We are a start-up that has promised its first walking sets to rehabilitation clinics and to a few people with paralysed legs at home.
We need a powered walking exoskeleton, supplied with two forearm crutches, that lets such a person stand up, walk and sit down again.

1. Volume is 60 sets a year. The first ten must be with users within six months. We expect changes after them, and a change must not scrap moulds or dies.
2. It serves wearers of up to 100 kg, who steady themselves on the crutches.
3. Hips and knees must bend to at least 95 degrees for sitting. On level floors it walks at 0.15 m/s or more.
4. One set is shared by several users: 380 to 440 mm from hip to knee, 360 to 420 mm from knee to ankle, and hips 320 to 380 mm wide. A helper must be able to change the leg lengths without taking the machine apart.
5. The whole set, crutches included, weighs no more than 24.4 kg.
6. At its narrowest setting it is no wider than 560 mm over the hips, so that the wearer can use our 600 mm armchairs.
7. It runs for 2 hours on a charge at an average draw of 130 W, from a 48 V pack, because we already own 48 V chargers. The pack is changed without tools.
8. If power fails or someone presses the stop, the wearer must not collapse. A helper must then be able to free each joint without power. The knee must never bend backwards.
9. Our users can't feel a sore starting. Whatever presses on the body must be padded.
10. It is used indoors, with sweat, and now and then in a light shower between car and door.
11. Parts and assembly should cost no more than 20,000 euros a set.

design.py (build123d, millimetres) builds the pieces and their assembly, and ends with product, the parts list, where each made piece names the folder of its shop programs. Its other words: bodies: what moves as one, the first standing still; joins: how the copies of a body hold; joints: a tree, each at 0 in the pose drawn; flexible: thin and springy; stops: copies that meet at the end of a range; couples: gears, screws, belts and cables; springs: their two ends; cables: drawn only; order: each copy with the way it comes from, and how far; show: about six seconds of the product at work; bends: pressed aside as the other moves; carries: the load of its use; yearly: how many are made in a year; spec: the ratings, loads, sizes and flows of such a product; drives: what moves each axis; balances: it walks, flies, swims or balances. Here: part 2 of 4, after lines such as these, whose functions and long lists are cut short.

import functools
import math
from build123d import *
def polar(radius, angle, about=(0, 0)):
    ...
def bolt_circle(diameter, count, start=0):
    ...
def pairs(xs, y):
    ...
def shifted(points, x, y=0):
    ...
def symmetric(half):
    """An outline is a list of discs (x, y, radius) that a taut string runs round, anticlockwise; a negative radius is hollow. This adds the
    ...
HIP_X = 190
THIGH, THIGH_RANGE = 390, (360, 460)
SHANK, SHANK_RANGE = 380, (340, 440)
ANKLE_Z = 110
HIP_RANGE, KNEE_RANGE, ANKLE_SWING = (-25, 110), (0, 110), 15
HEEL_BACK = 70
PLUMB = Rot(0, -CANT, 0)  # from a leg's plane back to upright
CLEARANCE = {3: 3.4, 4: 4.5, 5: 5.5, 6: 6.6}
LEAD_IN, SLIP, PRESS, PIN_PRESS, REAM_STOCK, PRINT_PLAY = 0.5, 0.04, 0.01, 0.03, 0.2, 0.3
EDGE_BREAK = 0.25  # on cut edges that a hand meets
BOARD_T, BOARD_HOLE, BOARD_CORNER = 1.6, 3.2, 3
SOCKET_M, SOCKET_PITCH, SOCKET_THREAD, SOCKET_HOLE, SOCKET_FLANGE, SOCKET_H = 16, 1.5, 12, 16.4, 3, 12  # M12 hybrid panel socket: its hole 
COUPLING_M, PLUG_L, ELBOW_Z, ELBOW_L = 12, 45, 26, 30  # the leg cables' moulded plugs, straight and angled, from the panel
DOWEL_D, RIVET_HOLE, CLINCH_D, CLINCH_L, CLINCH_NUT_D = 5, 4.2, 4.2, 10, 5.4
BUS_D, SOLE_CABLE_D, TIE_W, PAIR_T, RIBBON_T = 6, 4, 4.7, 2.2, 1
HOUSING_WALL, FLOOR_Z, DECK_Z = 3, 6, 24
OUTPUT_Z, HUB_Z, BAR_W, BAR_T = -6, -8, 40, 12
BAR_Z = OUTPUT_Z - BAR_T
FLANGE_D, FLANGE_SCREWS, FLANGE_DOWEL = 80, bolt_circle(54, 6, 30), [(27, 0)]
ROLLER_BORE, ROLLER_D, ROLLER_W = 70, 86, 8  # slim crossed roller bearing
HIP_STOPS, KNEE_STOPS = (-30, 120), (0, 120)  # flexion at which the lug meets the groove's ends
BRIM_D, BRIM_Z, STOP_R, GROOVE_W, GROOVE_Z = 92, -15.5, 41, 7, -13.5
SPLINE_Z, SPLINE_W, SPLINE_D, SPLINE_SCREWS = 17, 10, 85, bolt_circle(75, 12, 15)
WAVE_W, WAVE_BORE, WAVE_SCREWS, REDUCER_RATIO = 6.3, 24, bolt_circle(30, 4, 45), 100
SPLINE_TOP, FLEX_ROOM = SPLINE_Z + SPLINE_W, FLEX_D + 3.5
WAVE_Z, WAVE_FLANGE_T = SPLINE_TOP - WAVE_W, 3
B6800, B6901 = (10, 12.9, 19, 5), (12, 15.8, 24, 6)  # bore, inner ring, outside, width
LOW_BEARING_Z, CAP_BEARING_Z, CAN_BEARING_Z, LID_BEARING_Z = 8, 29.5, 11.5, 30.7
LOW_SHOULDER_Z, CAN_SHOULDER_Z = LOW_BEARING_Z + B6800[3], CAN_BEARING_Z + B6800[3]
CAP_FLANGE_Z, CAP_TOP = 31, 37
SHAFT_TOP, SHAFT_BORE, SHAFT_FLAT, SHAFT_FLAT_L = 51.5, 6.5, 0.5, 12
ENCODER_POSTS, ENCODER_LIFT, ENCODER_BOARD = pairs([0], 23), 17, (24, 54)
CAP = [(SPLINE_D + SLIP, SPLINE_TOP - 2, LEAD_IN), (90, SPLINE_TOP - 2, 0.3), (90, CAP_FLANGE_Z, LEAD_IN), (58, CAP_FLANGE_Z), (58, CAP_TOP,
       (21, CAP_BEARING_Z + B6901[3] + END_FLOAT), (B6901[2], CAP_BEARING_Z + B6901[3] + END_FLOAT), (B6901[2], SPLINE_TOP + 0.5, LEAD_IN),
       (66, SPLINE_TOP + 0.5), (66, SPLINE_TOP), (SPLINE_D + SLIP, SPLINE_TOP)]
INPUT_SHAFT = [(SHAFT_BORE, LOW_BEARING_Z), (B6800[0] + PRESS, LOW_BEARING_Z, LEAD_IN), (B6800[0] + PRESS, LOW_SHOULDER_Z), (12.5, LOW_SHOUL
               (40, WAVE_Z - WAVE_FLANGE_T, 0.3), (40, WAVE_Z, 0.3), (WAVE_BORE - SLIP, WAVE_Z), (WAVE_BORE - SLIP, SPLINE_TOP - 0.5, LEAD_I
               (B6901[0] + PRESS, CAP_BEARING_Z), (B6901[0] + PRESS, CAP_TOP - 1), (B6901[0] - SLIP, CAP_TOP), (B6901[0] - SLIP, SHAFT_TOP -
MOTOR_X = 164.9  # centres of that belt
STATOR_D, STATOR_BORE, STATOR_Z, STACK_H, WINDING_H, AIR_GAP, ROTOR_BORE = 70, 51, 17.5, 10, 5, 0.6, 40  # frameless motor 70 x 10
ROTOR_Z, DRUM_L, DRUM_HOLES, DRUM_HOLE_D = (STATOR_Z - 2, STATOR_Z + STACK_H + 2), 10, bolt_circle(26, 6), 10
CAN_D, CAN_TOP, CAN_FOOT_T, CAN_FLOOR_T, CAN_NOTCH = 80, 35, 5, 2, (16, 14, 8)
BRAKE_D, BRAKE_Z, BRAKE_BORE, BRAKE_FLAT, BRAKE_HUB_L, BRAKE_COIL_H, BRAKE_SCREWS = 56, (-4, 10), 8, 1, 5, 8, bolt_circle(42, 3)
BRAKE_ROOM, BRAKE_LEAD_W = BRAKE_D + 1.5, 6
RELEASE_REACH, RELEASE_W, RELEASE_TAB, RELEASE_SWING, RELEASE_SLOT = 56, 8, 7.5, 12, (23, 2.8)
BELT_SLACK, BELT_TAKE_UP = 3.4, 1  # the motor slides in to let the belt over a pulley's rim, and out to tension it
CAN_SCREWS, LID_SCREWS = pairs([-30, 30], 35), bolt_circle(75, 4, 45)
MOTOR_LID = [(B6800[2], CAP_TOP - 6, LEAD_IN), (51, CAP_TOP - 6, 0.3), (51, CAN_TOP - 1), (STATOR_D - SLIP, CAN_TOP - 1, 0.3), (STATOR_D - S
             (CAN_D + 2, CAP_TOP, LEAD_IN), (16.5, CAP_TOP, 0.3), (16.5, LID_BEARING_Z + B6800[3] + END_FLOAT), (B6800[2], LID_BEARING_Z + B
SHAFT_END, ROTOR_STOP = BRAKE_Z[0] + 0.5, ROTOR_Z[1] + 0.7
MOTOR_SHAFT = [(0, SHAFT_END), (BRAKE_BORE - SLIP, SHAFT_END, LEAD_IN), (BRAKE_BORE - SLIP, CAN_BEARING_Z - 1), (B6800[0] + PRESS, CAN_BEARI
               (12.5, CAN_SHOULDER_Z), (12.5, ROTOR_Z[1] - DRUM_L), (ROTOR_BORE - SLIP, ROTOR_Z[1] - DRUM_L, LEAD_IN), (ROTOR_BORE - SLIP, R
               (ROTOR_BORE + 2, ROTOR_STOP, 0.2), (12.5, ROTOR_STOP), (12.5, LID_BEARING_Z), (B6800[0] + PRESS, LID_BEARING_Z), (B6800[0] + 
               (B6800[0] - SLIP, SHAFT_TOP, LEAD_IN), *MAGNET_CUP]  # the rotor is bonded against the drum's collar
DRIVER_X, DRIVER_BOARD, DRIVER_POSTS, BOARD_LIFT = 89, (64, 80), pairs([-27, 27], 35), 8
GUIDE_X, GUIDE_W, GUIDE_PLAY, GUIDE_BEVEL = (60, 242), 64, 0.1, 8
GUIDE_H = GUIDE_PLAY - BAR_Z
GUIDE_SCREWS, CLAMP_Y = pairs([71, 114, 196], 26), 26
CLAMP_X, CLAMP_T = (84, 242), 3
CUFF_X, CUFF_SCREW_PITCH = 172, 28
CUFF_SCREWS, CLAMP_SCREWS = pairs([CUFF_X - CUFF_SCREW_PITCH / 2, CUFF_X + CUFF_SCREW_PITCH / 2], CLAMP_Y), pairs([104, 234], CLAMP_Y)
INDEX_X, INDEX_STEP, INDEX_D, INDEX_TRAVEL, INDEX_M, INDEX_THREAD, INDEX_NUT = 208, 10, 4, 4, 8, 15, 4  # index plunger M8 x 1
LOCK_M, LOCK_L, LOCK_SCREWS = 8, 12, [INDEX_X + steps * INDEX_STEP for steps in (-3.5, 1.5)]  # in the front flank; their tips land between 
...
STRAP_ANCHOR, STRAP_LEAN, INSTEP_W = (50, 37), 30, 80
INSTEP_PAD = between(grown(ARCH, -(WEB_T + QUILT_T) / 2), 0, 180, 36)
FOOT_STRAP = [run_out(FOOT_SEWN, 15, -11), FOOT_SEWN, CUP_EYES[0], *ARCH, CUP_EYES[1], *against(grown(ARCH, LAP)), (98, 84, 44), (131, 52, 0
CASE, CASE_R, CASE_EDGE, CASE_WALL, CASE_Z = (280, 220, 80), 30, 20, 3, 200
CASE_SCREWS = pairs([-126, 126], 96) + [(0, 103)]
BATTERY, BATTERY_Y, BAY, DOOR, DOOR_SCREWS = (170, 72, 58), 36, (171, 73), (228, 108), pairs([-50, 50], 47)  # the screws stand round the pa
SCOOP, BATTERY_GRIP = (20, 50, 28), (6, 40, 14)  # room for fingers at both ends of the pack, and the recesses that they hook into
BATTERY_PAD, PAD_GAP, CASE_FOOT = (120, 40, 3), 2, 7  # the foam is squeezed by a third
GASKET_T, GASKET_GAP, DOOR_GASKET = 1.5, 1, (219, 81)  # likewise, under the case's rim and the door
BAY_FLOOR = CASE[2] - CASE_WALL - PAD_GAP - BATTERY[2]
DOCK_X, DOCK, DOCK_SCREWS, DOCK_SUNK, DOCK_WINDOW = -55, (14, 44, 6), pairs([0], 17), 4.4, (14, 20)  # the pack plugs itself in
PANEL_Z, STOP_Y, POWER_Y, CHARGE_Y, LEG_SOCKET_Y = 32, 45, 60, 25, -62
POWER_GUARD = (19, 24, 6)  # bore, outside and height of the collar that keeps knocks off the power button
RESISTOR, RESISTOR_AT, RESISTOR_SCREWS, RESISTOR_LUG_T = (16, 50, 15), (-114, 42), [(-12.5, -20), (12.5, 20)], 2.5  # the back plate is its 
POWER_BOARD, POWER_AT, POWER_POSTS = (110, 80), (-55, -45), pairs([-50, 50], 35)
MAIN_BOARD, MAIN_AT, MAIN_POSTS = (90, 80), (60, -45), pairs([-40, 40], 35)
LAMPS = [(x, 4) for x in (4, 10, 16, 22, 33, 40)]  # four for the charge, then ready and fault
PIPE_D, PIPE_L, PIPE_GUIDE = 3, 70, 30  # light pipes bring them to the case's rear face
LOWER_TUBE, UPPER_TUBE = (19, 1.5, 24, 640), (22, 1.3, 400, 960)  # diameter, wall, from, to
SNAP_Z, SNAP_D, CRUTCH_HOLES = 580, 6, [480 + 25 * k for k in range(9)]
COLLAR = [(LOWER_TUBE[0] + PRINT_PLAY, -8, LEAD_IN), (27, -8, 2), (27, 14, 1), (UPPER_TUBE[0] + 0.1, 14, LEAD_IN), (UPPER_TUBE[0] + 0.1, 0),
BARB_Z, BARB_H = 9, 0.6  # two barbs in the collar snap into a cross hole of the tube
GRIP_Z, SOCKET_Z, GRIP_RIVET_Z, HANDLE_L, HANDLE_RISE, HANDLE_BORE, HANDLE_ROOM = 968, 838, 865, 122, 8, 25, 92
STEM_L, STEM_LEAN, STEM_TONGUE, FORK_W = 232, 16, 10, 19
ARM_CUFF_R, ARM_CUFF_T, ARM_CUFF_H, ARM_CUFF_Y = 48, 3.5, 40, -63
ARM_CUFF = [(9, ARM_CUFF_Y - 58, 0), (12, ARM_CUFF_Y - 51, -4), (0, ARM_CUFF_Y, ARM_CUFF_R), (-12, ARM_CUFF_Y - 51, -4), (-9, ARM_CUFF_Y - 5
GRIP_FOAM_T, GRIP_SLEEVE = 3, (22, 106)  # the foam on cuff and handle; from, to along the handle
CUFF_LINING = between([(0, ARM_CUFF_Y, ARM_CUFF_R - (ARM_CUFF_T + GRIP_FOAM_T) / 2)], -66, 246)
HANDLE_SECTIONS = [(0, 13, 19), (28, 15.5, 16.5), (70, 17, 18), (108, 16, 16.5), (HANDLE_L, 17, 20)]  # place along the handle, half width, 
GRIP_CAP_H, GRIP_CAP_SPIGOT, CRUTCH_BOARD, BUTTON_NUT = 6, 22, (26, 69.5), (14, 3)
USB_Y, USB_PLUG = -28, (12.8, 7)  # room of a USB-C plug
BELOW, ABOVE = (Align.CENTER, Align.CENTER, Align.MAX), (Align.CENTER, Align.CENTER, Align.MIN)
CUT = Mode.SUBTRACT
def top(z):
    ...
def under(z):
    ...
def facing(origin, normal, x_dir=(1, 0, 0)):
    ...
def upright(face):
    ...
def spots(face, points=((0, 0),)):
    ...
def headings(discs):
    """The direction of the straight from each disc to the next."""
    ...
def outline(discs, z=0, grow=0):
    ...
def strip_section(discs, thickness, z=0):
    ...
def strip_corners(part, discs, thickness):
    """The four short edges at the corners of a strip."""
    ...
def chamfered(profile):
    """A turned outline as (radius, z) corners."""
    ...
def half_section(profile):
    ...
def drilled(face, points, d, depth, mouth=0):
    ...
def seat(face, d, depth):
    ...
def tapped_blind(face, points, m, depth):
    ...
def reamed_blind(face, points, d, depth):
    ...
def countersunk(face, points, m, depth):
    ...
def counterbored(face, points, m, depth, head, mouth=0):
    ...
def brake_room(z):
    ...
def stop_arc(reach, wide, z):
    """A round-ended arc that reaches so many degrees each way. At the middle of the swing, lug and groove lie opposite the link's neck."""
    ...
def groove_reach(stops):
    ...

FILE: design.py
def make_reducer_cap():
    with BuildPart() as cap:
        revolve(half_section(CAP), Axis.Z)
        drilled(top(CAP_FLANGE_Z), SPLINE_SCREWS, CLEARANCE[3], CAP_FLANGE_Z - SPLINE_TOP)
        drilled(top(CAP_TOP), ENCODER_POSTS, 3, CAP_TOP - SPLINE_TOP)
    return cap.part


def pulley_flat(d):
    with Locations((d / 2 - SHAFT_FLAT, 0, SHAFT_TOP)):
        Box(d, d, SHAFT_FLAT_L, align=(Align.MIN, Align.CENTER, Align.MAX), mode=CUT)


def make_input_shaft():
    with BuildPart() as shaft:
        revolve(half_section(INPUT_SHAFT), Axis.Z)
        countersunk(under(WAVE_Z - WAVE_FLANGE_T), WAVE_SCREWS, 3, WAVE_FLANGE_T)
        pulley_flat(B6901[0])
    return shaft.part


def make_motor_can():
    with BuildPart() as can:
        with BuildSketch(top(FLOOR_Z)) as foot:
            Circle(CAN_D / 2 + 1)
            with Locations(*CAN_SCREWS):
                Circle(8)
            fillet([v for v in foot.vertices() if abs(math.hypot(v.X, v.Y) - CAN_D / 2 - 1) < 1e-4 and abs(v.Y) > 1], 7)
        extrude(amount=CAN_FOOT_T)
        with Locations(top(FLOOR_Z)):
            Cylinder(CAN_D / 2, CAN_TOP - FLOOR_Z, align=ABOVE)
        seat(top(CAN_TOP), STATOR_D + SLIP, CAN_TOP - STATOR_Z)
        with BuildSketch(top(STATOR_Z)):  # room of the lower windings, round the bearing's boss
            Circle(STATOR_D / 2 - 1)
            Circle(13, mode=CUT)
        extrude(amount=BRAKE_Z[1] + CAN_FLOOR_T - STATOR_Z, mode=CUT)
        drilled(top(STATOR_Z), [(0, 0)], 30, STATOR_Z - CAN_SHOULDER_Z)
        seat(top(CAN_SHOULDER_Z), B6800[2], B6800[3])
        drilled(top(CAN_BEARING_Z), [(0, 0)], 16.5, CAN_BEARING_Z - FLOOR_Z)
        seat(under(FLOOR_Z), BRAKE_D + 0.1, BRAKE_Z[1] - FLOOR_Z)
        countersunk(top(BRAKE_Z[1] + CAN_FLOOR_T), BRAKE_SCREWS, 3, CAN_FLOOR_T)
        with Locations(top(FLOOR_Z)):  # the brake's lead
            Box(CAN_D, BRAKE_LEAD_W, BRAKE_Z[1] - FLOOR_Z, align=(Align.MAX, Align.CENTER, Align.MIN), mode=CUT)
        with BuildSketch(top(FLOOR_Z)):
            with Locations(*shifted(CAN_SCREWS, (BELT_SLACK - BELT_TAKE_UP) / 2)):
                SlotCenterToCenter(BELT_SLACK + BELT_TAKE_UP, CLEARANCE[4])
        extrude(amount=CAN_FOOT_T, mode=CUT)
        tapped_blind(top(CAN_TOP), LID_SCREWS, 3, 9.5)
        with Locations((-CAN_D / 2, 0, CAN_TOP)):
            Box(*CAN_NOTCH, align=BELOW, mode=CUT)  # the leads' way out
    return can.part


def make_motor_lid():
    with BuildPart() as lid:
        revolve(half_section(MOTOR_LID), Axis.Z)
        drilled(top(CAP_TOP), LID_SCREWS, CLEARANCE[3], CAP_TOP - CAN_TOP)
        drilled(top(CAP_TOP), ENCODER_POSTS, 3, CAP_TOP - LID_BEARING_Z)
    return lid.part


def make_motor_shaft():
    with BuildPart() as shaft:
        revolve(half_section(MOTOR_SHAFT), Axis.Z)
        pulley_flat(B6800[0])
        with Locations((BRAKE_BORE / 2 - BRAKE_FLAT - SLIP, 0, SHAFT_END)):  # this flat drives the brake's disc
            Box(BRAKE_BORE, BRAKE_BORE, BRAKE_HUB_L + 1, align=(Align.MIN, Align.CENTER, Align.MIN), mode=CUT)
        drilled(top(ROTOR_STOP), DRUM_HOLES, DRUM_HOLE_D, DRUM_L + 1)
    return shaft.part


# ======== Circuit boards, bare

def bare_board(size, posts):
    with BuildPart() as board:
        with BuildSketch():
            RectangleRounded(*size, BOARD_CORNER)
        extrude(amount=BOARD_T)
        if posts:
            drilled(top(BOARD_T), posts, BOARD_HOLE, BOARD_T)
    return board.part


def make_driver_board():
    return bare_board(DRIVER_BOARD, DRIVER_POSTS)


def make_encoder_board():
    return bare_board(ENCODER_BOARD, ENCODER_POSTS)


def make_power_board():
    return bare_board(POWER_BOARD, POWER_POSTS)


def make_main_board():
    return bare_board(MAIN_BOARD, MAIN_POSTS)


def make_sole_board():
    return bare_board(SOLE_BOARD, SOLE_POSTS)


def make_crutch_board():
    return bare_board(CRUTCH_BOARD, [])


# ======== Links

def guide_flank(side):
    return facing((0, side * GUIDE_W / 2, 0), (0, side, 0))


def flank_points(side, xs):
    return [(x, side * (BAR_T / 2 - OUTPUT_Z)) for x in xs]


def shin_holes(side):
    return [(SHIN_X + along, side * inward) for inward, along in SHIN_FOOT_SCREWS]


def make_bar_guide():
    rail = (GUIDE_W - BAR_W) / 2
    with BuildPart() as guide:
        with BuildSketch():
            with Locations((sum(GUIDE_X) / 2, 0)):
                RectangleRounded(GUIDE_X[1] - GUIDE_X[0], GUIDE_W, 6)
        extrude(amount=-GUIDE_H)
        with Locations((sum(GUIDE_X) / 2, 0, OUTPUT_Z)):
            Box(GUIDE_X[1], BAR_W + GUIDE_PLAY, GUIDE_H, align=BELOW, mode=CUT)
        with Locations(facing((GUIDE_X[0] + GUIDE_BEVEL, 0, -GUIDE_H), (-1, 0, -1), (0, 1, 0))):
            Box(2 * GUIDE_W, GUIDE_W, GUIDE_BEVEL, align=ABOVE, mode=CUT)
        extrude(brake_room(0), BRAKE_Z[0] - 0.5, mode=CUT)
        with Locations((MOTOR_X + (BELT_TAKE_UP - BELT_SLACK) / 2, 0)):  # the brake's release lever
            Box(RELEASE_SLOT[0] + BELT_SLACK + BELT_TAKE_UP, GUIDE_W, RELEASE_SLOT[1], align=BELOW, mode=CUT)
        tapped_blind(top(0), GUIDE_SCREWS, 5, 11.5)
        drilled(under(-GUIDE_H), CLAMP_SCREWS, 5, GUIDE_H)
        tapped_blind(under(-GUIDE_H), CUFF_SCREWS, 5, 10.2)
        drilled(under(OUTPUT_Z), [(TRAVEL_PIN_X, 0)], DOWEL_D, -OUTPUT_Z, 0.3)
        for side in (-1, 1):  # both flanks alike, for a left or a right leg
            drilled(guide_flank(side), flank_points(side, [INDEX_X]), INDEX_M, rail)
            drilled(guide_flank(side), flank_points(side, LOCK_SCREWS), LOCK_M, rail)
            drilled(guide_flank(side), shin_holes(side), 6, rail)
    return guide.part


def make_clamp_plate():
    with BuildPart() as plate:
        with BuildSketch():
            with Locations((sum(CLAMP_X) / 2, 0)):
                RectangleRounded(CLAMP_X[1] - CLAMP_X[0], GUIDE_W + 2, 6)
            with Locations(*pairs([INDEX_X], GUIDE_W / 2 + 3)):
                RectangleRounded(24, 7, 3, mode=CUT)  # room of the plunger's lock nut
        extrude(amount=CLAMP_T)
        drilled(top(CLAMP_T), CUFF_SCREWS + CLAMP_SCREWS, CLEARANCE[5], CLAMP_T)
    return plate.part


def joint_flange(stops):
    extrude(outline(BRIM, BRIM_Z), OUTPUT_Z - BRIM_Z)
    extrude(stop_arc(groove_reach(stops), GROOVE_W, GROOVE_Z), OUTPUT_Z - GROOVE_Z, mode=CUT)
    seat(top(OUTPUT_Z), ROLLER_BORE + SLIP, OUTPUT_Z - HUB_Z)
    counterbored(under(BAR_Z), FLANGE_SCREWS, 6, BAR_T, 6, EDGE_BREAK)
    drilled(top(HUB_Z), FLANGE_DOWEL, DOWEL_D + 0.1, 5)


def index_holes(lengths):
    return [INDEX_X - length for length in range(lengths[0], lengths[1] + 1, INDEX_STEP)]


def bar_edge(side):
    return facing((0, side * BAR_W / 2, BAR_Z + BAR_T / 2), (0, side, 0))


def bar_end(lengths):
    return (GUIDE_X[0] - lengths[0] + 4, BAR_W / 2 - 4, 4)


def travel_groove(lengths):
    return outline([(TRAVEL_PIN_X - lengths[1] + 0.5, 0, DOWEL_D / 2 + 0.5), (TRAVEL_PIN_X - lengths[0] - 0.5, 0, DOWEL_D / 2 + 0.5)], OUTPUT_Z - TRAVEL_GROOVE)


def bar_pocket(start, lengths):
    return outline([(bar_end(lengths)[0] + 22, 0, BAR_POCKET[0] / 2), (start, 0, BAR_POCKET[0] / 2)], BAR_Z)


def make_thigh_bar():
    with BuildPart() as bar:
        extrude(outline(symmetric([(0, 0, FLANGE_D / 2), NECK_FILLET, bar_end(THIGH_RANGE)]), BAR_Z), BAR_T)
        joint_flange(KNEE_STOPS)
        extrude(travel_groove(THIGH_RANGE), TRAVEL_GROOVE, mode=CUT)
        extrude(bar_pocket(-80, THIGH_RANGE), BAR_POCKET[1], mode=CUT)
        for side in (-1, 1):
            drilled(bar_edge(side), [(x, 0) for x in index_holes(THIGH_RANGE)], INDEX_D + 0.2, INDEX_TRAVEL)
    return bar.part


def make_shank_bar():
    with BuildPart() as bar:
        extrude(outline(symmetric([*ANKLE_CHEEK, (-88, BAR_W / 2 + 30, -30), bar_end(SHANK_RANGE)]), BAR_Z), BAR_T)
        seat(top(OUTPUT_Z), PIN_D, BAR_T)
        drilled(under(BAR_Z), [(0, 0)], PIN_HEAD_D, PIN_HEAD_H)
        counterbored(under(BAR_Z), ANKLE_SCREWS, 6, BAR_T, 6.5)
        drilled(top(OUTPUT_Z), ANKLE_DOWEL, HEAVY_DOWEL[0], BAR_T, 0.3)
        extrude(travel_groove(SHANK_RANGE), TRAVEL_GROOVE, mode=CUT)
        extrude(bar_pocket(-98, SHANK_RANGE), BAR_POCKET[1], mode=CUT)
        for side in (-1, 1):
            drilled(bar_edge(side), [(x, 0) for x in index_holes(SHANK_RANGE)], INDEX_D + 0.2, INDEX_TRAVEL)
    return bar.part


ARM_SEAT, ARM_THREADS = upright(under(ARM_X - HIP_X)), [(z - ARM_Z, y) for y, z in BRACKET_SCREWS]


def make_hip_bracket():
    with BuildPart() as bracket:
        extrude(outline(HIP_BRACKET, BAR_Z), BAR_T)
        joint_flange(HIP_STOPS)
        with Locations(*spots(ARM_SEAT, [(-ARM_Z - ARM_H / 2, 0)])):  # the arm's seat sets the leg's lean
            Box(2 * ARM_H, FLANGE_D, BAR_T, align=ABOVE, mode=CUT)
        drilled(ARM_SEAT, ARM_THREADS, 6, BAR_T)
    return bracket.part


# ======== Pelvis and back unit

def make_pelvis_arm():
    middle = [(ARM_X - ARM_T / 2, ARM_FRONT, 0), (*ARM_BEND, ARM_BEND_R), (ARM_END, ARM_Y - ARM_T / 2, 0)]
    with BuildPart() as arm:
        extrude(strip_section(middle, ARM_T), ARM_H / 2, both=True)
        drilled(Plane.YZ.offset(ARM_X), BRACKET_SCREWS, CLEARANCE[6], ARM_T)
        drilled(facing((0, ARM_Y, 0), (0, 1, 0)), pairs(WIDTH_HOLES, ARM_ROW), CLEARANCE[6], ARM_T)
    return arm.part


def make_rear_beam():
    with BuildPart() as beam:
        with BuildSketch():
            RectangleRounded(BEAM_L, BEAM_H, 3)
        extrude(amount=BEAM_WEB + BEAM_LIP)
        with Locations(top(BEAM_WEB)):
            Box(BEAM_L, ARM_H + 0.4, BEAM_LIP, align=ABOVE, mode=CUT)
        drilled(top(BEAM_WEB), BEAM_SCREWS, 6, BEAM_WEB)
        drilled(top(BEAM_WEB), PLATE_SCREWS, 5, BEAM_WEB)
    return beam.part

def make_torso_upright():
    eye, (front, rear), sling = Location((EYE_Y, 0), BELT_SAG), SLING_EYE, LUMBAR_Z - ARM_Z
    end = sling - (WEB_W + WEB_PLAY) / 2 - 2
    with BuildPart() as plate:
        with BuildSketch() as shape:
            Rectangle(-2 * ARM_FRONT, ARM_H)
            Rectangle(UPRIGHT_W, UPRIGHT_H, align=(Align.CENTER, Align.MIN))
            with Locations(eye * Pos(-EYE_BAR, 0)):
                Rectangle(38, NARROW_WEB_W + 12, align=(Align.MIN, Align.CENTER))
            fillet(shape.vertices().group_by(Axis.Y)[-1], 15)
            fillet(shape.vertices().sort_by(Axis.X)[:2] + shape.vertices().sort_by(Axis.X)[-2:], 5)
            add(outline([(0, 0, ARM_H / 2), (front - ARM_H / 2, -ARM_H, -ARM_H / 2), (front + 8, end, 8), (rear - 8, end, 8), (rear - 40, ARM_H / 2 - 40, 40)]))  # the tail
            with Locations((-UPRIGHT_W / 2, CHEST_Z - CHEST_W / 2 - ARM_Z - 2)):  # clear of the chest belt's edge
                Rectangle(UPRIGHT_W, ARM_H, align=(Align.MAX, Align.MIN), mode=CUT)
            with Locations(eye * Pos(EYE_SLOT / 2, 0)):
                RectangleRounded(EYE_SLOT, NARROW_WEB_W + WEB_PLAY, 1, mode=CUT)
            with Locations((CHEST_EYE_Y + WEB_SLOT / 2, CHEST_Z - ARM_Z), (SLING_EYE_Y - WEB_SLOT / 2, sling)):
                RectangleRounded(WEB_SLOT, WEB_W + WEB_PLAY, 1, mode=CUT)
        extrude(amount=BRACE_T)
        drilled(top(BRACE_T), BRACKET_SCREWS, CLEARANCE[6], BRACE_T)
    return plate.part


def make_hip_pad():
    with BuildPart() as pad:
        extrude(outline(HIP_PAD), QUILT_T)
        drilled(top(QUILT_T), BRACKET_SCREWS, KEY_HOLE, QUILT_T)
    return pad.part


BOARD_POSTS = shifted(POWER_POSTS, *POWER_AT) + shifted(MAIN_POSTS, *MAIN_AT)
CLINCH_NUTS = CASE_SCREWS + shifted(RESISTOR_SCREWS, *RESISTOR_AT)


def make_back_plate():
    with BuildPart() as plate:
        with BuildSketch():
            RectangleRounded(*CASE[:2], CASE_R)
        extrude(amount=SHEET_T)
        drilled(top(SHEET_T), shifted(PLATE_SCREWS, 0, ARM_Z - CASE_Z), CLEARANCE[5], SHEET_T)
        drilled(top(SHEET_T), CLINCH_NUTS, CLINCH_NUT_D, SHEET_T)
        drilled(top(SHEET_T), BOARD_POSTS, CLINCH_D, SHEET_T)
    return plate.part


def case_side(side, y):
    return facing((side * CASE[0] / 2, y, PANEL_Z), (side, 0, 0), (0, 1, 0))


def frame_shape(size, corner, wide):
    with BuildSketch() as frame:
        RectangleRounded(*size, corner)
        RectangleRounded(size[0] - 2 * wide, size[1] - 2 * wide, corner - wide, mode=CUT)
    return frame.sketch


def make_back_case():
    # It is closed against rain: the boards' few watts leave through the back plate
    wide, high, deep = CASE
    door_screws, dock, lamps = shifted(DOOR_SCREWS, 0, BATTERY_Y), Pos(DOCK_X, BATTERY_Y, BAY_FLOOR), shifted(LAMPS, *MAIN_AT)
    scoops, skin = (BAY[0] + 2 * SCOOP[0], SCOOP[1], SCOOP[2] + CASE_WALL), 2 * CASE_WALL
    with BuildPart() as room:
        with BuildSketch():
            RectangleRounded(wide - skin, high - skin, CASE_R - CASE_WALL)
        extrude(amount=deep - CASE_WALL)
        fillet(room.edges().group_by(Axis.Z)[-1], CASE_EDGE - CASE_WALL)
        drilled(top(deep), CASE_SCREWS, 13, deep)
        with Locations((0, BATTERY_Y, deep)):  # battery bay, with the ledge of its door
            for size in ((*BAY, deep - BAY_FLOOR), scoops, (*DOOR, CASE_WALL)):
                Box(size[0] + skin, size[1] + skin, size[2] + CASE_WALL, align=BELOW, mode=CUT)
        with Locations(dock):
            Box(DOCK[0] + skin, DOCK[1] + skin, BAY_FLOOR - CASE_WALL, align=BELOW, mode=CUT)
        drilled(top(deep), door_screws, 14, 16)
        extrude(outline([(*lamps[k], PIPE_D / 2 + 2) for k in (0, -1)], deep - PIPE_GUIDE), PIPE_GUIDE, mode=CUT)
    with BuildPart() as case:
        with BuildSketch():
            RectangleRounded(wide, high, CASE_R)
        extrude(amount=deep)
        fillet(case.edges().group_by(Axis.Z)[-1], CASE_EDGE)
        add(room.part, mode=CUT)
        extrude(frame_shape(CASE[:2], CASE_R, CASE_WALL + 0.3), GASKET_GAP, mode=CUT)  # the screws' bosses set the gasket's squeeze
        with BuildSketch(top(deep)):
            with Locations((0, BATTERY_Y)):
                RectangleRounded(DOOR[0] + 0.8, DOOR[1] + 0.8, 10.4)
        extrude(amount=-CASE_WALL, mode=CUT)
        with Locations((0, BATTERY_Y, deep)):
            for size in ((*BAY, deep - BAY_FLOOR), scoops, (DOOR_GASKET[0] + PRINT_PLAY, DOOR_GASKET[1] + PRINT_PLAY, CASE_WALL + GASKET_GAP)):
                Box(*size, align=BELOW, mode=CUT)
        with Locations(dock):
            Box(DOCK[0] + 2 * PRINT_PLAY, DOCK[1] + 2 * PRINT_PLAY, DOCK[2], align=BELOW, mode=CUT)
            with Locations((-(DOCK[0] + DOCK_WINDOW[0]) / 2, 0)):  # passes the XT60 plug of the dock's lead
                Box(*DOCK_WINDOW, BAY_FLOOR, align=BELOW, mode=CUT)
        drilled(Plane(dock).offset(-DOCK[2]), DOCK_SCREWS, 2.3, BAY_FLOOR)
        drilled(top(deep), CASE_SCREWS, 9, deep - CASE_FOOT)  # the case is unscrewed from behind
        drilled(top(deep), CASE_SCREWS, CLEARANCE[4], deep)
        drilled(top(deep - CASE_WALL), door_screws, 5, 10)  # heat-set inserts M4
        drilled(top(deep), lamps, PIPE_D + PRINT_PLAY, PIPE_GUIDE)
        with Locations(case_side(-1, POWER_Y)):
            add(ring(*POWER_GUARD))
        for side, y, d in ((1, STOP_Y, 16.4), (-1, POWER_Y, 12.4), (-1, CHARGE_Y, 10.4), (1, LEG_SOCKET_Y, SOCKET_HOLE), (-1, LEG_SOCKET_Y, SOCKET_HOLE)):
            drilled(case_side(side, y), [(0, 0)], d, CASE_WALL)
    return case.part


def make_case_gasket():
    with BuildPart() as gasket:
        extrude(frame_shape(CASE[:2], CASE_R, CASE_WALL), GASKET_T)
    return gasket.part


def make_door_gasket():
    with BuildPart() as gasket:
        extrude(frame_shape(DOOR_GASKET, 4.5, 4), GASKET_T)
    return gasket.part


def make_battery_door():
    with BuildPart() as door:
        with BuildSketch():
            RectangleRounded(*DOOR, 10)
        extrude(amount=CASE_WALL)
        drilled(top(CASE_WALL), DOOR_SCREWS, CLEARANCE[4], CASE_WALL)
    return door.part


def make_battery_pad():
    with BuildPart() as pad:
        with BuildSketch():
            RectangleRounded(*BATTERY_PAD[:2], 6)
        extrude(amount=BATTERY_PAD[2])
    return pad.part


# ======== Belts, pads and straps

# Each: its discs, thickness, width and the radius of its corners.
STRIPS = {
    "chest_belt": (CHEST_BELT, QUILT_T, CHEST_W, 20), "chest_webbing": (CHEST_WEB, WEB_T, WEB_W, 4), "chest_strap": (CHEST_STRAP, WEB_T, WEB_W, 3),
    "waist_webbing": (WAIST_WEB, WEB_T, NARROW_WEB_W, 3), "waist_pad": (WAIST_PAD, QUILT_T, WAIST_PAD_W, 10),
    "lumbar_webbing": (LUMBAR_WEB, WEB_T, WEB_W, 3), "lumbar_pad": (LUMBAR_PAD, PAD_T, LUMBAR_W, 25),
    "thigh_cuff": (THIGH_CUFF, CUFF_T, CUFF_W, 10), "thigh_pad": (THIGH_PAD, PAD_T, THIGH_PAD_W, 8), "thigh_band": (THIGH_BAND, WEB_T, WEB_W, 3), "thigh_strap": (THIGH_STRAP, WEB_T, WEB_W, 3),
    "shin_plate": (SHIN_PLATE, SHIN_T, SHIN_PLATE_H, 5), "shin_pad": (SHIN_PAD, PAD_T, SHIN_PAD_H, 28), "shank_strap": (SHANK_STRAP, WEB_T, WEB_W, 11),
    "calf_pad": (CALF_PAD, QUILT_T, CALF_PAD_W, 3),
    "heel_cup": (HEEL_CUP, CUP_T, CUP_Z[1] - CUP_Z[0], 5), "instep_pad": (INSTEP_PAD, QUILT_T, INSTEP_W, 18), "foot_strap": (FOOT_STRAP, WEB_T, NARROW_WEB_W, 10),
    "heel_lining": (HEEL_LINING, QUILT_T, LINING_Z[1] - LINING_Z[0], 0), "cuff_lining": (CUFF_LINING, GRIP_FOAM_T, ARM_CUFF_H + 6, 3),
}


def band_shape(discs, thickness, width, corner=0):
    with BuildPart() as band:
        extrude(strip_section(discs, thickness), width / 2, both=True)
        if corner:
            fillet(strip_corners(band.part, discs, thickness), corner)
    return band.part


def strip(name):
    return band_shape(*STRIPS[name])


def swollen_strip(name, thicker, larger):
    """A strip with so much more on each face, and all round its edge."""
    discs, thickness, width, corner = STRIPS[name]
    first, *_, last = map(math.degrees, headings(discs))
    longer = [(*polar(-larger, first, discs[0]), 0), *discs[1:-1], (*polar(larger, last, discs[-1]), 0)]
    with BuildPart() as band:
        add(band_shape(longer, thickness + 2 * thicker, width + 2 * larger, corner + larger))
        if name == "lumbar_pad":
            extrude(facing((0, LUMBAR_Y + LUMBAR_LINING[0][2], 0), ALONG_Y, (0, 0, -1)) * outline(LUMBAR_LOBE, 0, larger), thickness / 2 + thicker, both=True)
    return band.part


def make_binding(name):
    with BuildPart() as tape:
        add(swollen_strip(name, BINDING_PROUD, BINDING_T))
        add(swollen_strip(name, BINDING_PROUD - BINDING_T, 0), mode=CUT)
        add(swollen_strip(name, 2 * BINDING_PROUD, -BINDING_W), mode=CUT)
    return tape.part


# Holes through strips: the middle of each (x, y, z), the way it runs, and its diameter.
ALONG_X, ALONG_Y = (1, 0, 0), (0, 1, 0)
CUP_MID = sum(CUP_Z) / 2
STRIP_HOLES = {
    "thigh_cuff": [((CUFF_IN, y, x - CUFF_X), ALONG_X, CLEARANCE[5]) for x, y in CUFF_SCREWS],
    "heel_cup": [((x, y, FOOT_SCREW_Z - CUP_MID), ALONG_Y, CLEARANCE[4]) for x, y in pairs(CUP_SCREWS, CUP_Y)] + [((HEEL[0] - CUP_Y, 0, FOOT_SCREW_Z - CUP_MID), ALONG_X, CLEARANCE[4])],
}


def pierced_strip(name):
    with BuildPart() as band:
        add(strip(name))
        for middle, way, d in STRIP_HOLES[name]:
            with Locations(Plane(middle, z_dir=way)):
                Cylinder(d / 2, STRIPS[name][1] + 0.2, mode=CUT)
    return band.part


def make_chest_belt():
    return strip("chest_belt")


def make_chest_webbing():
    return strip("chest_webbing")


def make_chest_strap():
    return strip("chest_strap")


def make_waist_webbing():
    return strip("waist_webbing")


def make_waist_pad():
    return strip("waist_pad")


def make_lumbar_webbing():
    return strip("lumbar_webbing")


def make_lumbar_pad():
    return swollen_strip("lumbar_pad", 0, 0)


def make_back_cushion():
    with BuildPart() as foam:
        with BuildSketch():
            RectangleRounded(CUSHION[0] - 2 * CLOTH_T, CUSHION[1] - 2 * CLOTH_T, CUSHION_R - CLOTH_T)
        extrude(amount=CUSHION_T)
    return foam.part


def cushion_form(grow):
    """The cushion as its cover draws it down at the edges."""
    with BuildPart() as form:
        with BuildSketch():
            RectangleRounded(CUSHION[0] + 2 * grow, CUSHION[1] + 2 * grow, CUSHION_R + grow)
        extrude(amount=CUSHION_T + CLOTH_T + grow)
        fillet(form.edges().group_by(Axis.Z)[-1], CUSHION_EDGE + grow)
    return form.part


def make_cushion_cover():
    with BuildPart() as cover:
        add(cushion_form(0))
        add(cushion_form(-CLOTH_T), mode=CUT)
    return cover.part


CUFF_SLOTS = [(polar(-EYE_SLOT / 2, angle, eye), angle) for eye, angle in ((FRONT_EYE, 90), (WING_EYE, WING_ANGLE))]


def make_thigh_cuff():
    with BuildPart() as cuff:
        add(pierced_strip("thigh_cuff"))
        with BuildSketch(*[facing((*middle, 0), (*polar(1, angle + 90), 0), (*polar(1, angle), 0)) for middle, angle in CUFF_SLOTS]):
            RectangleRounded(EYE_SLOT, WEB_W + WEB_PLAY, 1)
        extrude(amount=CUFF_T, both=True, mode=CUT)
    return cuff.part


def make_thigh_band():
    return strip("thigh_band")


def make_thigh_pad():
    return strip("thigh_pad")


def make_thigh_strap():
    return strip("thigh_strap")


SHIN_INSIDE = facing((SHIN_MID, SHIN_FACE - SHIN_T, 0), (0, -1, 0))
SHIN_PIVOT = facing((SHIN_ARM_END, SHIN_FACE + PIVOT_H, 0), ALONG_X, ALONG_Y)
BLOCK_PIVOT = facing((SHIN_BLOCK[0] / 2, 0, PIVOT_H), ALONG_X, ALONG_Y)


def make_shin_plate():
    with BuildPart() as plate:
        add(strip("shin_plate"))
        countersunk(SHIN_INSIDE, SHIN_BLOCK_SCREWS, 3, SHIN_T)
        for centre, start in ((SHIN_IN, SHIN_SLOT[0]), (SHIN_OUT, 180 - SHIN_SLOT[1])):  # the straps thread through
            with BuildSketch(facing((*centre, 0), (*polar(1, start - 90), 0), (*polar(1, start), 0))):
                with Locations(*pairs([SHIN_R], SHIN_STRAP_Z)):
                    Rectangle(2 * SHIN_T, WEB_W + WEB_PLAY)
            revolve(axis=Axis((*centre, 0), (0, 0, 1)), revolution_arc=SHIN_SLOT[1] - SHIN_SLOT[0], mode=CUT)
    return plate.part


def make_shin_pad():
    return strip("shin_pad")


def make_shank_strap():
    return strip("shank_strap")


def make_calf_pad():
    return strip("calf_pad")


def shin_arm_flank(side):
    """One of the two faces that taper the arm toward its tip."""
    x, z = polar(1, side * (90 - SHIN_ARM_TAPER))
    return facing((SHIN_ARM_END, 0, side * SHIN_ARM_TIP / 2), (x, 0, z), ALONG_Y)


def make_shin_arm():
    (outer, inner), thick, high = SHIN_FOOT, SHIN_FOOT_T, SHIN_FOOT_H
    rear, front = (SHIN_PIVOT.origin.Y + side * SHIN_ARM_TIP / 2 for side in (-1, 1))
    with BuildPart() as arm:
        with BuildSketch() as plan:
            Polygon((outer, SHIN_ROOT), (inner, SHIN_ROOT), (inner, rear), (SHIN_ARM_END, rear), (SHIN_ARM_END, front), (outer, front), align=None)
            fillet(plan.vertices().sort_by_distance((outer, front, 0))[0], 32)
            fillet(plan.vertices().sort_by_distance((inner, rear, 0))[0], 20)
        extrude(amount=high / 2, both=True)
        for side in (-1, 1):
            with Locations(*spots(shin_arm_flank(side), [(SHIN_ROOT + thick, 0)])):
                Box(front, 3 * SHIN_ARM_END, high, align=(Align.MIN, Align.CENTER, Align.MIN), mode=CUT)
        drilled(facing((0, SHIN_ROOT + thick, 0), ALONG_Y), SHIN_FOOT_SCREWS, CLEARANCE[6], thick)
        drilled(SHIN_PIVOT, [(0, 0)], PIVOT_D, PIVOT_SUNK, 0.3)
        tapped_blind(SHIN_PIVOT.offset(-PIVOT_SUNK), [(0, 0)], PIVOT_M, PIVOT_THREAD + 2)
    return arm.part


def make_shin_spacer():
    with BuildPart() as spacer:
        with BuildSketch():
            with Locations((sum(SHIN_FOOT) / 2, 0)):
                RectangleRounded(SHIN_FOOT[1] - SHIN_FOOT[0], SHIN_EAR[1], 1)
        extrude(amount=SPACER_T)
        drilled(top(SPACER_T), SHIN_EAR_SCREWS, CLEARANCE[6], SPACER_T)
    return spacer.part


def make_shin_block():
    wide, high, thick = SHIN_BLOCK
    with BuildPart() as block:
        with BuildSketch():
            RectangleRounded(wide, high, 3)
        extrude(amount=thick)
        drilled(BLOCK_PIVOT, [(0, 0)], PIVOT_D + PIVOT_PLAY, wide, 0.3)
        tapped_blind(under(0), SHIN_BLOCK_SCREWS, 3, SHIN_BLOCK_THREAD)
    return block.part


# ======== Ankle and foot

ANKLE_SLOPE = facing((ANKLE_FACET_X, 0, ANKLE_TOP), (-math.sin(math.radians(ANKLE_FACET)), 0, math.cos(math.radians(ANKLE_FACET))), ALONG_Y)


def make_ankle_housing():
    (inner, outer), seat_x, rib_end = SPRING_POCKET, DOMES.origin.X - SEAT_T - SPRING_FITTED, -15
    swing = math.radians(ANKLE_SWING)  # the walls end where the stirrup's shoulders meet them
    land = [(SHOULDER_X / math.cos(swing) - y * math.tan(swing), y) for y in (45, outer)]
    half = [(30, 45), *land, (seat_x, outer), (seat_x, inner), (rib_end, inner)]
    with BuildPart() as housing:
        extrude(outline(ANKLE_HOUSING, OUTPUT_Z), ANKLE_TOP - OUTPUT_Z)
        with BuildSketch(top(OUTPUT_Z)):
            Polygon(*half, *[(x, -y) for x, y in reversed(half)], align=None)
            with Locations(*[(seat_x, side * y) for side in (-1, 1) for y in (inner + 2.75, outer - 2.75)]):
                Circle(2.75)  # corner reliefs, so that the springs seat flat
        extrude(amount=FORK_Z - OUTPUT_Z, mode=CUT)
        with Locations(ANKLE_SLOPE):
            Box(100, 60, ANKLE_TOP, align=ABOVE, mode=CUT)
        seat(under(FORK_Z), PIN_D, ANKLE_TOP - FORK_Z)
        tapped_blind(under(OUTPUT_Z), ANKLE_SCREWS, 6, 12.5)
        reamed_blind(under(OUTPUT_Z), ANKLE_DOWEL, HEAVY_DOWEL[0], HEAVY_DOWEL_DEPTH)
    return housing.part


def make_ankle_pin():
    with BuildPart() as pin:
        revolve(half_section(ANKLE_PIN), Axis.Z)
        tapped_blind(top(ANKLE_TOP), [(0, 0)], 8, PIN_THREAD)
        with Locations(top(BAR_Z)):
            Box(PIN_HEAD_D, *PIN_SLOT, align=ABOVE, mode=CUT)
    return pin.part


SHOULDERS = facing((SHOULDER_X, 0, sum(STIRRUP_Z) / 2), (-1, 0, 0), ALONG_Y)
DOMES, SPRING_SEATS = SHOULDERS.offset(DIMPLE_R - DIMPLE_DEPTH), [(-SPRING_Y, 0), (SPRING_Y, 0)]
STIRRUP_FOOT, STIRRUP_HOLES = facing((STIRRUP_END, 0, sum(STIRRUP_Z) / 2), ALONG_X, ALONG_Y), [(y, 0) for y in STIRRUP_SCREWS]


def make_stirrup():
    thick = STIRRUP_Z[1] - STIRRUP_Z[0]
    with BuildPart() as stirrup:
        extrude(outline(STIRRUP, STIRRUP_Z[0]), thick)
        seat(top(STIRRUP_Z[1]), BUSH_D, thick)
        seat(under(STIRRUP_Z[0]), BUSH_D, thick)
        with BuildSketch(top(STIRRUP_Z[0] + GROMMET_PANEL)):
            with Locations((BOX_X, 0)):
                RectangleRounded(*LEAD_POCKET, 7)
        extrude(amount=thick, mode=CUT)
        drilled(under(STIRRUP_Z[0]), [(GROMMET_X, 0)], GROMMET_D, GROMMET_PANEL)
        tapped_blind(STIRRUP_FOOT, STIRRUP_HOLES, 6, STIRRUP_THREAD)
        tapped_blind(top(STIRRUP_Z[1]), shifted(SOLE_POSTS, BOX_X), 3, 7)
        with Locations(*spots(DOMES, SPRING_SEATS)):
            Sphere(DIMPLE_R, mode=CUT)
    return stirrup.part


def make_spring_seat():
    tip, *corners = chamfered(SPRING_SEAT)
    with BuildPart() as rocker:
        with BuildSketch(Plane.XZ):
            with BuildLine():
                RadiusArc(tip, corners[0], -DOME_R)
                Polyline(*corners, tip)
            make_face()
        revolve(axis=Axis.Z)
    return rocker.part


def make_left_sensor_box():
    long, wide, high = SENSOR_BOX
    with BuildPart() as box:
        with BuildSketch():
            RectangleRounded(long, wide, 6)
        extrude(amount=high)
        fillet(box.edges().group_by(Axis.Z)[-1], 3)
        with BuildSketch():
            RectangleRounded(long - 2 * BOX_WALL, wide - 2 * BOX_WALL, 4)
        extrude(amount=high - BOX_WALL, mode=CUT)
        with Locations(*spots(top(high - BOX_WALL), SOLE_POSTS)):
            Cylinder(3.4, high - BOX_WALL - BOARD_LIFT - BOARD_T, align=BELOW)
        drilled(top(high), SOLE_POSTS, CLEARANCE[3], high)
        with BuildSketch(facing((-long / 2, BOX_NOTCH_Y, 0), ALONG_X, (0, 0, 1))):  # an open notch: the box goes over the plugged cable
            SlotCenterToCenter(2 * BOX_NOTCH_Z, SOLE_CABLE_D + 0.2)
        extrude(amount=BOX_WALL, mode=CUT)
    return box.part


def make_right_sensor_box():
    with BuildPart() as box:
        mirror(make_left_sensor_box(), Plane.XZ)
    return box.part


def sole_place(side):
    """The foot, seen from its ankle."""
    return PLUMB * facing((ANKLE_Z, 0, -FOOT_IN), (-1, 0, 0), (0, -side, 0)).location


LUG_SEAT = Plane(sole_place(1).inverse() * STIRRUP_FOOT.location)  # it leans with the leg, and faces down into the left foot plate
LUG_GRIP = round(LUG_SEAT.origin.Z - TREAD_T - 0.3, 1)


def cup_seats(out=0):
    """Where the heel cup's screws enter the foot plate's edge."""
    return [facing((x, y, FOOT_SCREW_Z), (0, y, 0)) for x, y in pairs(CUP_SCREWS, HEEL_R + out)] + [facing((-HEEL_BACK - out, 0, FOOT_SCREW_Z), (-1, 0, 0), ALONG_Y)]


def spine_shape(wide, z):
    return outline([(x, 0, wide / 2) for x in SPINE], z)


@functools.cache
def make_left_foot_plate():
    with BuildPart() as plate:
        extrude(outline(FOOT_PLATE, TREAD_T), FOOT_T)
        extrude(spine_shape(TROUGH_W, FOOT_TOP), -TROUGH_DEPTH, mode=CUT)
        with BuildSketch(top(FOOT_TOP)):
            with Locations(*LOAD_CELLS):
                Circle(CELL_D / 2 + 0.1)
            for x, y in LOAD_CELLS[1::2]:
                with Locations((x, 0)):
                    Rectangle(LEAD_W, 2 * y)
        extrude(amount=CELL_GAP - CELL_H, mode=CUT)
        with Locations(LUG_SEAT.location * Pos(0, 2)):
            Box(HEEL_BACK + 20, STIRRUP_Z[1] - STIRRUP_Z[0] + 4.1, FOOT_T, align=BELOW, mode=CUT)
        drilled(LUG_SEAT.offset(LUG_GRIP + 0.5), STIRRUP_HOLES, CLEARANCE[6], FOOT_T, (2.24 * 6 - CLEARANCE[6]) / 2 + 0.5)  # ISO 10642
        for face in cup_seats():
            tapped_blind(face, [(0, 0)], 4, CUP_THREAD)
    return plate.part


def make_right_foot_plate():
    with BuildPart() as plate:
        mirror(make_left_foot_plate(), Plane.XZ)
    return plate.part


def make_sole_plate():
    with BuildPart() as plate:
        extrude(outline(SOLE, 0, -1), SHEET_T)
        extrude(spine_shape(SPINE_W, 0), -SPINE_H)
        countersunk(top(SHEET_T), LOAD_CELLS, 3, SHEET_T)
    return plate.part


def make_sole_seal():
    with BuildPart() as seal:
        with BuildSketch():
            add(outline(SOLE, 0, -1))
            add(outline(SOLE, 0, -1 - SOLE_SEAL_W), mode=CUT)
            with Locations((LEAD_X, HEEL_R)):  # the leads are potted in this gap
                Rectangle(LEAD_W, 4 * SOLE_SEAL_W, mode=CUT)
        extrude(amount=SOLE_SEAL_T)
    return seal.part


def make_tread():
    with BuildPart() as tread:
        extrude(outline(SOLE, 0, -0.3), TREAD_T)
    return tread.part

def make_insole():
    with BuildPart() as insole:
        extrude(outline(SOLE, 0, -1), INSOLE_T)
        drilled(top(INSOLE_T), LOAD_CELLS, 7, INSOLE_T)
    return insole.part


def cup_cuts():
    """What is cut from each side of the heel cup, as x and z: the step down to its low front, and the strap's eye."""
    eye, corner = Location(STRAP_ANCHOR, -STRAP_LEAN), STRIPS["heel_cup"][3]
    edge = polar(EYE_BAR, 90 - STRAP_LEAN, STRAP_ANCHOR)
    slope = [(edge[0] + (edge[1] - z) / math.tan(math.radians(STRAP_LEAN)), z) for z in (CUP_Z[1] + 1, CUP_LOW)]
    with BuildSketch() as cuts:
        Polygon(*slope, (CUP_FRONT, CUP_LOW), (CUP_FRONT, FOOT_TOP), (CUP_FRONT + 2, FOOT_TOP), (CUP_FRONT + 2, CUP_Z[1] + 1), align=None)
        fillet(cuts.vertices().filter_by(lambda v: abs(v.Y - CUP_LOW) < 1e-4), corner)
        with Locations(eye * Pos(0, -CUP_SLOT / 2)):
            RectangleRounded(NARROW_WEB_W + WEB_PLAY, CUP_SLOT, 1)
    return cuts.sketch


@functools.cache
def make_left_heel_cup():
    front, angle, high = CUP_NOTCH
    with BuildPart() as cup:
        add(pierced_strip("heel_cup"))
        extrude(Pos(0, 0, -CUP_MID) * (Plane.XZ * cup_cuts()), 2 * HEEL_R, both=True, mode=CUT)
        with BuildSketch(top(high - CUP_MID)):
            Polygon(HEEL[:2], (front, 0), (front, 2 * HEEL_R), polar(2 * HEEL_R, angle, HEEL), align=None)
        extrude(amount=-high, mode=CUT)
    return cup.part


def make_right_heel_cup():
    with BuildPart() as cup:
        mirror(make_left_heel_cup(), Plane.XZ)
    return cup.part


def make_instep_pad():
    return strip("instep_pad")


def make_heel_lining():
    lean, middle = math.radians(STRAP_LEAN), (Align.MIN, Align.CENTER, Align.CENTER)
    strap = facing((STRAP_ANCHOR[0], 0, STRAP_ANCHOR[1] - LINING_MID), ALONG_Y, (math.sin(lean), 0, math.cos(lean)))
    with BuildPart() as lining:
        add(strip("heel_lining"))
        with Locations(*spots(strap, [(EYE_BAR, 0)])):  # flush with the cup's slope
            Box(4 * HEEL_R, 4 * HEEL_R, 4 * HEEL_R, align=middle, mode=CUT)
        for side in (-1, 1):  # the foot strap lies in a recess between foam and cup
            with Locations(*spots(strap.offset(side * HEEL_R), [(-CUP_SLOT - 1, 0)])):
                Box(EYE_BAR + CUP_SLOT + 2, NARROW_WEB_W + 2 * WEB_PLAY, 2 * WEB_T + 0.4, align=middle, mode=CUT)
    return lining.part


def make_foot_strap():
    return strip("foot_strap")


# ======== Crutch

def tube_side(d, side=1):
    return facing((side * d / 2, 0, 0), (side, 0, 0), (0, 0, 1))


def crutch_tube(size, buttons):
    d, wall, start, end = size
    with BuildPart() as tube:
        with BuildSketch(top(start)):
            Circle(d / 2)
            Circle(d / 2 - wall, mode=CUT)
        extrude(amount=end - start)
        drilled(tube_side(d), [(z, 0) for z in buttons], SNAP_D + 0.2, d)
    return tube.part


def make_lower_crutch_tube():
    return crutch_tube(LOWER_TUBE, [SNAP_Z])


def make_upper_crutch_tube():
    with BuildPart() as tube:
        add(crutch_tube(UPPER_TUBE, CRUTCH_HOLES))
        for side in (-1, 1):  # fingers press the button into these holes, so their mouths are chamfered
            drilled(tube_side(UPPER_TUBE[0], side), [(z, 0) for z in CRUTCH_HOLES], SNAP_D + 0.2, UPPER_TUBE[1], LEAD_IN)
        drilled(tube_side(UPPER_TUBE[0]), [(GRIP_RIVET_Z, 0), (UPPER_TUBE[2] + BARB_Z, 0)], RIVET_HOLE, UPPER_TUBE[0])
    return tube.part


GRIP_RIVET = facing((14, 0, GRIP_RIVET_Z), ALONG_X, ALONG_Y)
HANDLE = Plane(Pos(0, 0, GRIP_Z) * Rot(90 - HANDLE_RISE, 0, 0))
HANDLE_END = HANDLE.offset(HANDLE_L)
RADIO = HANDLE_END.location * facing((0, -BOARD_T / 2, CRUTCH_BOARD[1] / 2 - HANDLE_ROOM), ALONG_Y).location
USB_MOUTH = Plane(RADIO * facing((CRUTCH_BOARD[0] / 2 - 2, USB_Y, 2 * BOARD_T), ALONG_X, ALONG_Y).location)
STEM = Plane(Pos(0, 4, GRIP_Z) * Rot(-STEM_LEAN, 0, 0))
CUFF_PIVOT = STEM.offset(STEM_L)
CAP_SCREW = facing((0, -15.5, -10), (0, -1, 0))  # from the handle's end


def make_crutch_grip():
    knuckle = (Plane(Pos(0, 3, GRIP_Z) * Rot(-STEM_LEAN / 2, 0, 0)), 17, 22)
    socket = [(top(SOCKET_Z), 14.5, 15), (top(905), 15.5, 17), knuckle]
    stem = [knuckle, (STEM.offset(95), 13.5, 15), (STEM.offset(STEM_L - 24), 11.5, 12)]
    handle = [(HANDLE.offset(z), across, high) for z, across, high in HANDLE_SECTIONS]
    with BuildPart() as grip:
        for sections in (socket, stem, handle):
            for plane, across, along in sections:
                with BuildSketch(plane):
                    Ellipse(across, along)
            loft()
        with BuildSketch(Plane(CUFF_PIVOT.location * Plane.YZ.location)):  # tongue of the cuff's pivot
            with Locations((0, -14)):
                SlotCenterToCenter(28, 16, rotation=90)
            Circle(CLEARANCE[4] / 2, mode=CUT)
        extrude(amount=STEM_TONGUE / 2, both=True)
        seat(under(SOCKET_Z), UPPER_TUBE[0] + 0.3, UPPER_TUBE[3] - SOCKET_Z)
        drilled(under(UPPER_TUBE[3]), [(0, 0)], 18, GRIP_Z + 5 - UPPER_TUBE[3])  # hollow
        with Locations(STEM):
            Cone(11.5, 7.5, STEM_L - 36, align=ABOVE, mode=CUT)
        for face in (GRIP_RIVET, Plane(Rot(0, 0, 180) * GRIP_RIVET.location)):
            drilled(face.offset(3), [(0, 0)], 8, 3)
            drilled(face, [(0, 0)], RIVET_HOLE, 6)
        seat(HANDLE_END, HANDLE_BORE, HANDLE_ROOM)
        with Locations(HANDLE_END):  # the board's grooves
            Box(CRUTCH_BOARD[0] + 0.6, BOARD_T + 0.5, HANDLE_ROOM, align=BELOW, mode=CUT)
        with Locations(RADIO * Pos(CRUTCH_BOARD[0] / 2, USB_Y, 2 * BOARD_T)):  # the charging socket's way in
            with Locations((0.3, 5.5)):
                Box(8, HANDLE_ROOM / 2, 4.4, align=(Align.MAX, Align.MAX, Align.CENTER), mode=CUT)
        with BuildSketch(USB_MOUTH):
            RectangleRounded(*USB_PLUG, 2)
        extrude(amount=8, mode=CUT)
        screw = Plane(HANDLE_END.location * CAP_SCREW.location)
        drilled(screw.offset(5), [(0, 0)], 6.5, 5)
        drilled(screw, [(0, 0)], 3.2, 5)
    return grip.part


def handle_form(grow):
    with BuildPart() as form:
        for z, across, high in HANDLE_SECTIONS:
            with BuildSketch(HANDLE.offset(z)):
                Ellipse(across + grow, high + grow)
        loft()
    return form.part


def make_grip_sleeve():
    with BuildPart() as sleeve:
        add(handle_form(GRIP_FOAM_T))
        add(handle_form(0), mode=CUT)
        for z, beyond in zip(GRIP_SLEEVE, (BELOW, ABOVE)):
            with Locations(HANDLE.offset(z)):
                Box(HANDLE_L, HANDLE_L, HANDLE_L, align=beyond, mode=CUT)
        with BuildSketch(USB_MOUTH):
            RectangleRounded(*USB_PLUG, 2)
        extrude(amount=8 + GRIP_FOAM_T, mode=CUT)
    return sleeve.part


def make_cuff_lining():
    return strip("cuff_lining")


def make_grip_cap():
    with BuildPart() as cap:
        for z, less in ((0, 0), (GRIP_CAP_H / 2, 0.8), (GRIP_CAP_H, 4)):
            with BuildSketch(top(z)):
                Ellipse(17 - less, 20 - less)
        loft()
        Cylinder(HANDLE_BORE / 2 - 0.15, GRIP_CAP_SPIGOT, align=BELOW)
        chamfer(cap.edges().group_by(Axis.Z)[0], LEAD_IN)
        across, high = BUTTON_NUT  # a pocket holds the nut, and the button is tightened by its flats from outside
        drilled(top(GRIP_CAP_H - CASE_WALL - high), [(0, 0)], 18, GRIP_CAP_H + GRIP_CAP_SPIGOT)
        extrude(hexagon(across + PRINT_PLAY, GRIP_CAP_H - CASE_WALL - high), high, mode=CUT)
        drilled(top(GRIP_CAP_H), [(0, 0)], 12.4, CASE_WALL)
        with Locations(CAP_SCREW.offset(-5)):
            Cylinder(3.5, 3.2, align=BELOW)
        drilled(CAP_SCREW, [(0, 0)], 2.3, 9)
    return cap.part


def make_forearm_cuff():
    inner = STEM_TONGUE / 2 + PRINT_PLAY
    with BuildPart() as cuff:
        extrude(strip_section(ARM_CUFF, ARM_CUFF_T), ARM_CUFF_H / 2, both=True)
        fillet(strip_corners(cuff.part, ARM_CUFF, ARM_CUFF_T), 4)
        with BuildSketch(Plane.YZ.offset(inner), Plane.YZ.offset(-FORK_W / 2)):  # fork
            with Locations((-3.5, 0)):
                RectangleRounded(25, 30, 3)
            Circle(CLEARANCE[4] / 2, mode=CUT)
        extrude(amount=FORK_W / 2 - inner)
    return cuff.part


def make_crutch_collar():
    with BuildPart() as collar:
        revolve(half_section(COLLAR), Axis.Z)
        with BuildSketch(Plane.XZ):
            with Locations((UPPER_TUBE[0] / 2, BARB_Z)):
                Polygon((-BARB_H, -1.4), (BARB_H, -1.4), (BARB_H, 3.4), (-BARB_H, -0.6), align=None)
            mirror(about=Plane.YZ)
        extrude(amount=1.3, both=True)
    return collar.part


# ======== Springs and bought parts

def ring(bore, d, high, z=0):
    with BuildPart() as part:
        with BuildSketch(top(z)):
            Circle(d / 2)
            if bore:
                Circle(bore / 2, mode=CUT)
        extrude(amount=high)
    return part.part


def make_ankle_spring():
    return ring(SPRING_BORE, SPRING_D, SPRING_FITTED)


def hexagon(across, z):
    return Face(Wire.make_polygon([(*p, z) for p in bolt_circle(across / math.cos(math.pi / 6), 6)]))


def make_cap_screw(m, length):
    head, key = {3: (5.5, 2.5), 4: (7, 3), 5: (8.5, 4), 6: (10, 5)}[m]
    with BuildPart() as screw:
        revolve(half_section([(0, -length), (m, -length, 0.12 * m), (m, 0), (head, 0), (head, m, 0.1 * m), (0, m)]), Axis.Z)
        extrude(hexagon(key, 0.45 * m), m, mode=CUT)
    return screw.part


def make_countersunk_screw(m, length):
    with BuildPart() as screw:
        revolve(half_section([(0, -length), (m, -length, 0.1 * m), (m, -0.62 * m), (2.24 * m, 0), (0, 0)]), Axis.Z)
        extrude(hexagon({3: 2, 5: 3, 6: 4}[m], -0.44 * m), m, mode=CUT)
    return screw.part


def make_button_screw(m, length):
    with BuildPart() as screw:
        with BuildSketch(Plane.XZ):
            with BuildLine():
                dome = ThreePointArc((0.95 * m, 0.08 * m), (0.74 * m, 0.36 * m), (0.39 * m, 0.55 * m))
                Polyline(dome @ 1, (0, 0.55 * m), (0, -length), (0.38 * m, -length), (m / 2, 0.12 * m - length), (m / 2, 0), (0.95 * m, 0), dome @ 0)
            make_face()
        revolve(axis=Axis.Z)
        extrude(hexagon({3: 2, 4: 2.5, 5: 3, 6: 4, 8: 5}[m], 0.22 * m), m, mode=CUT)
    return screw.part


def make_shoulder_screw():
    with BuildPart() as screw:
        revolve(half_section([(0, -PIVOT_THREAD), (PIVOT_M, -PIVOT_THREAD, 0.6), (PIVOT_M, -2.6), (4.6, -2.6), (4.6, 0), (PIVOT_D, 0, 0.25), (PIVOT_D, PIVOT_L), (13, PIVOT_L),
                              (13, PIVOT_L + 5.5, LEAD_IN), (0, PIVOT_L + 5.5)]), Axis.Z)
        extrude(hexagon(4, PIVOT_L + 2.2), 3.3, mode=CUT)
    return screw.part


def make_tapping_screw():
    with BuildPart() as screw:
        revolve(half_section([(0, -9.5), (2.9, -9.5, 0.6), (2.9, 0), (5.6, 0), (5.6, 2.2, 0.8), (0, 2.2)]), Axis.Z)
    return screw.part


def make_set_screw(m, length):
    with BuildPart() as screw:
        revolve(half_section([(0, -length), (m, -length, 0.15 * m), (m, 0), (0, 0)]), Axis.Z)
        extrude(hexagon(m / 2, -m / 2), m / 2, mode=CUT)
    return screw.part


def make_thumb_screw():
    with BuildPart() as screw:
        revolve(half_section([(0, -10), (4, -10, 0.5), (4, 0), (16, 0, 0.5), (16, 3.5, 0.5), (0, 3.5)]), Axis.Z)
    return screw.part


def make_nut(m, across, high):
    with BuildPart() as nut:
        extrude(hexagon(across, 0), high)
        drilled(top(high), [(0, 0)], m, high)
    return nut.part


def make_dowel(d, length):
    with BuildPart() as dowel:
        revolve(half_section([(0, 0), (d, 0, 0.1 * d), (d, length, 0.1 * d), (0, length)]), Axis.Z)
    return dowel.part


def make_rivet(grip):
    with BuildPart() as rivet:
        with BuildSketch(Plane.XZ):
            with BuildLine():
                RadiusArc((0, 2.4), (3.5, 0), 3.76)
                Polyline((3.5, 0), (2, 0), (2, -grip), (3.5, -grip))
                RadiusArc((3.5, -grip), (0, -grip - 2.4), 3.76)
                Line((0, -grip - 2.4), (0, 2.4))
            make_face()
        revolve(axis=Axis.Z)
    return rivet.part


def make_standoff(length):
    with BuildPart() as standoff:
        extrude(hexagon(5.5, 0), length)
        Cylinder(1.5, 6, align=BELOW)
        drilled(top(length), [(0, 0)], 3, min(6, length - 0.5))
    return standoff.part


def make_bus_socket():
    with BuildPart() as socket:
        revolve(half_section([(0, -SOCKET_THREAD), (SOCKET_M, -SOCKET_THREAD, LEAD_IN), (SOCKET_M, 0), (COUPLING_M, 0), (COUPLING_M, SOCKET_H, LEAD_IN), (0, SOCKET_H)]), Axis.Z)
        extrude(hexagon(18, 0), SOCKET_FLANGE)
    return socket.part


PLUG_NUT = [(0, SOCKET_H), (COUPLING_M, SOCKET_H), (COUPLING_M, SOCKET_FLANGE + 2), (15, SOCKET_FLANGE + 2, LEAD_IN), (15, 17, LEAD_IN), (11, 17), (11, 18)]


def make_straight_plug():
    with BuildPart() as plug:
        revolve(half_section([*PLUG_NUT, (14, 18, LEAD_IN), (14, PLUG_L - 12), (9, PLUG_L), (0, PLUG_L)]), Axis.Z)
    return plug.part


def make_angled_plug():
    with BuildPart() as plug:
        revolve(half_section([*PLUG_NUT, (14, 18, LEAD_IN), (14, ELBOW_Z + 8, 1.5), (0, ELBOW_Z + 8)]), Axis.Z)
        with Locations(facing((0, 0, ELBOW_Z), ALONG_X, ALONG_Y)):
            Cone(6.2, 4.5, ELBOW_L, align=ABOVE)
    return plug.part
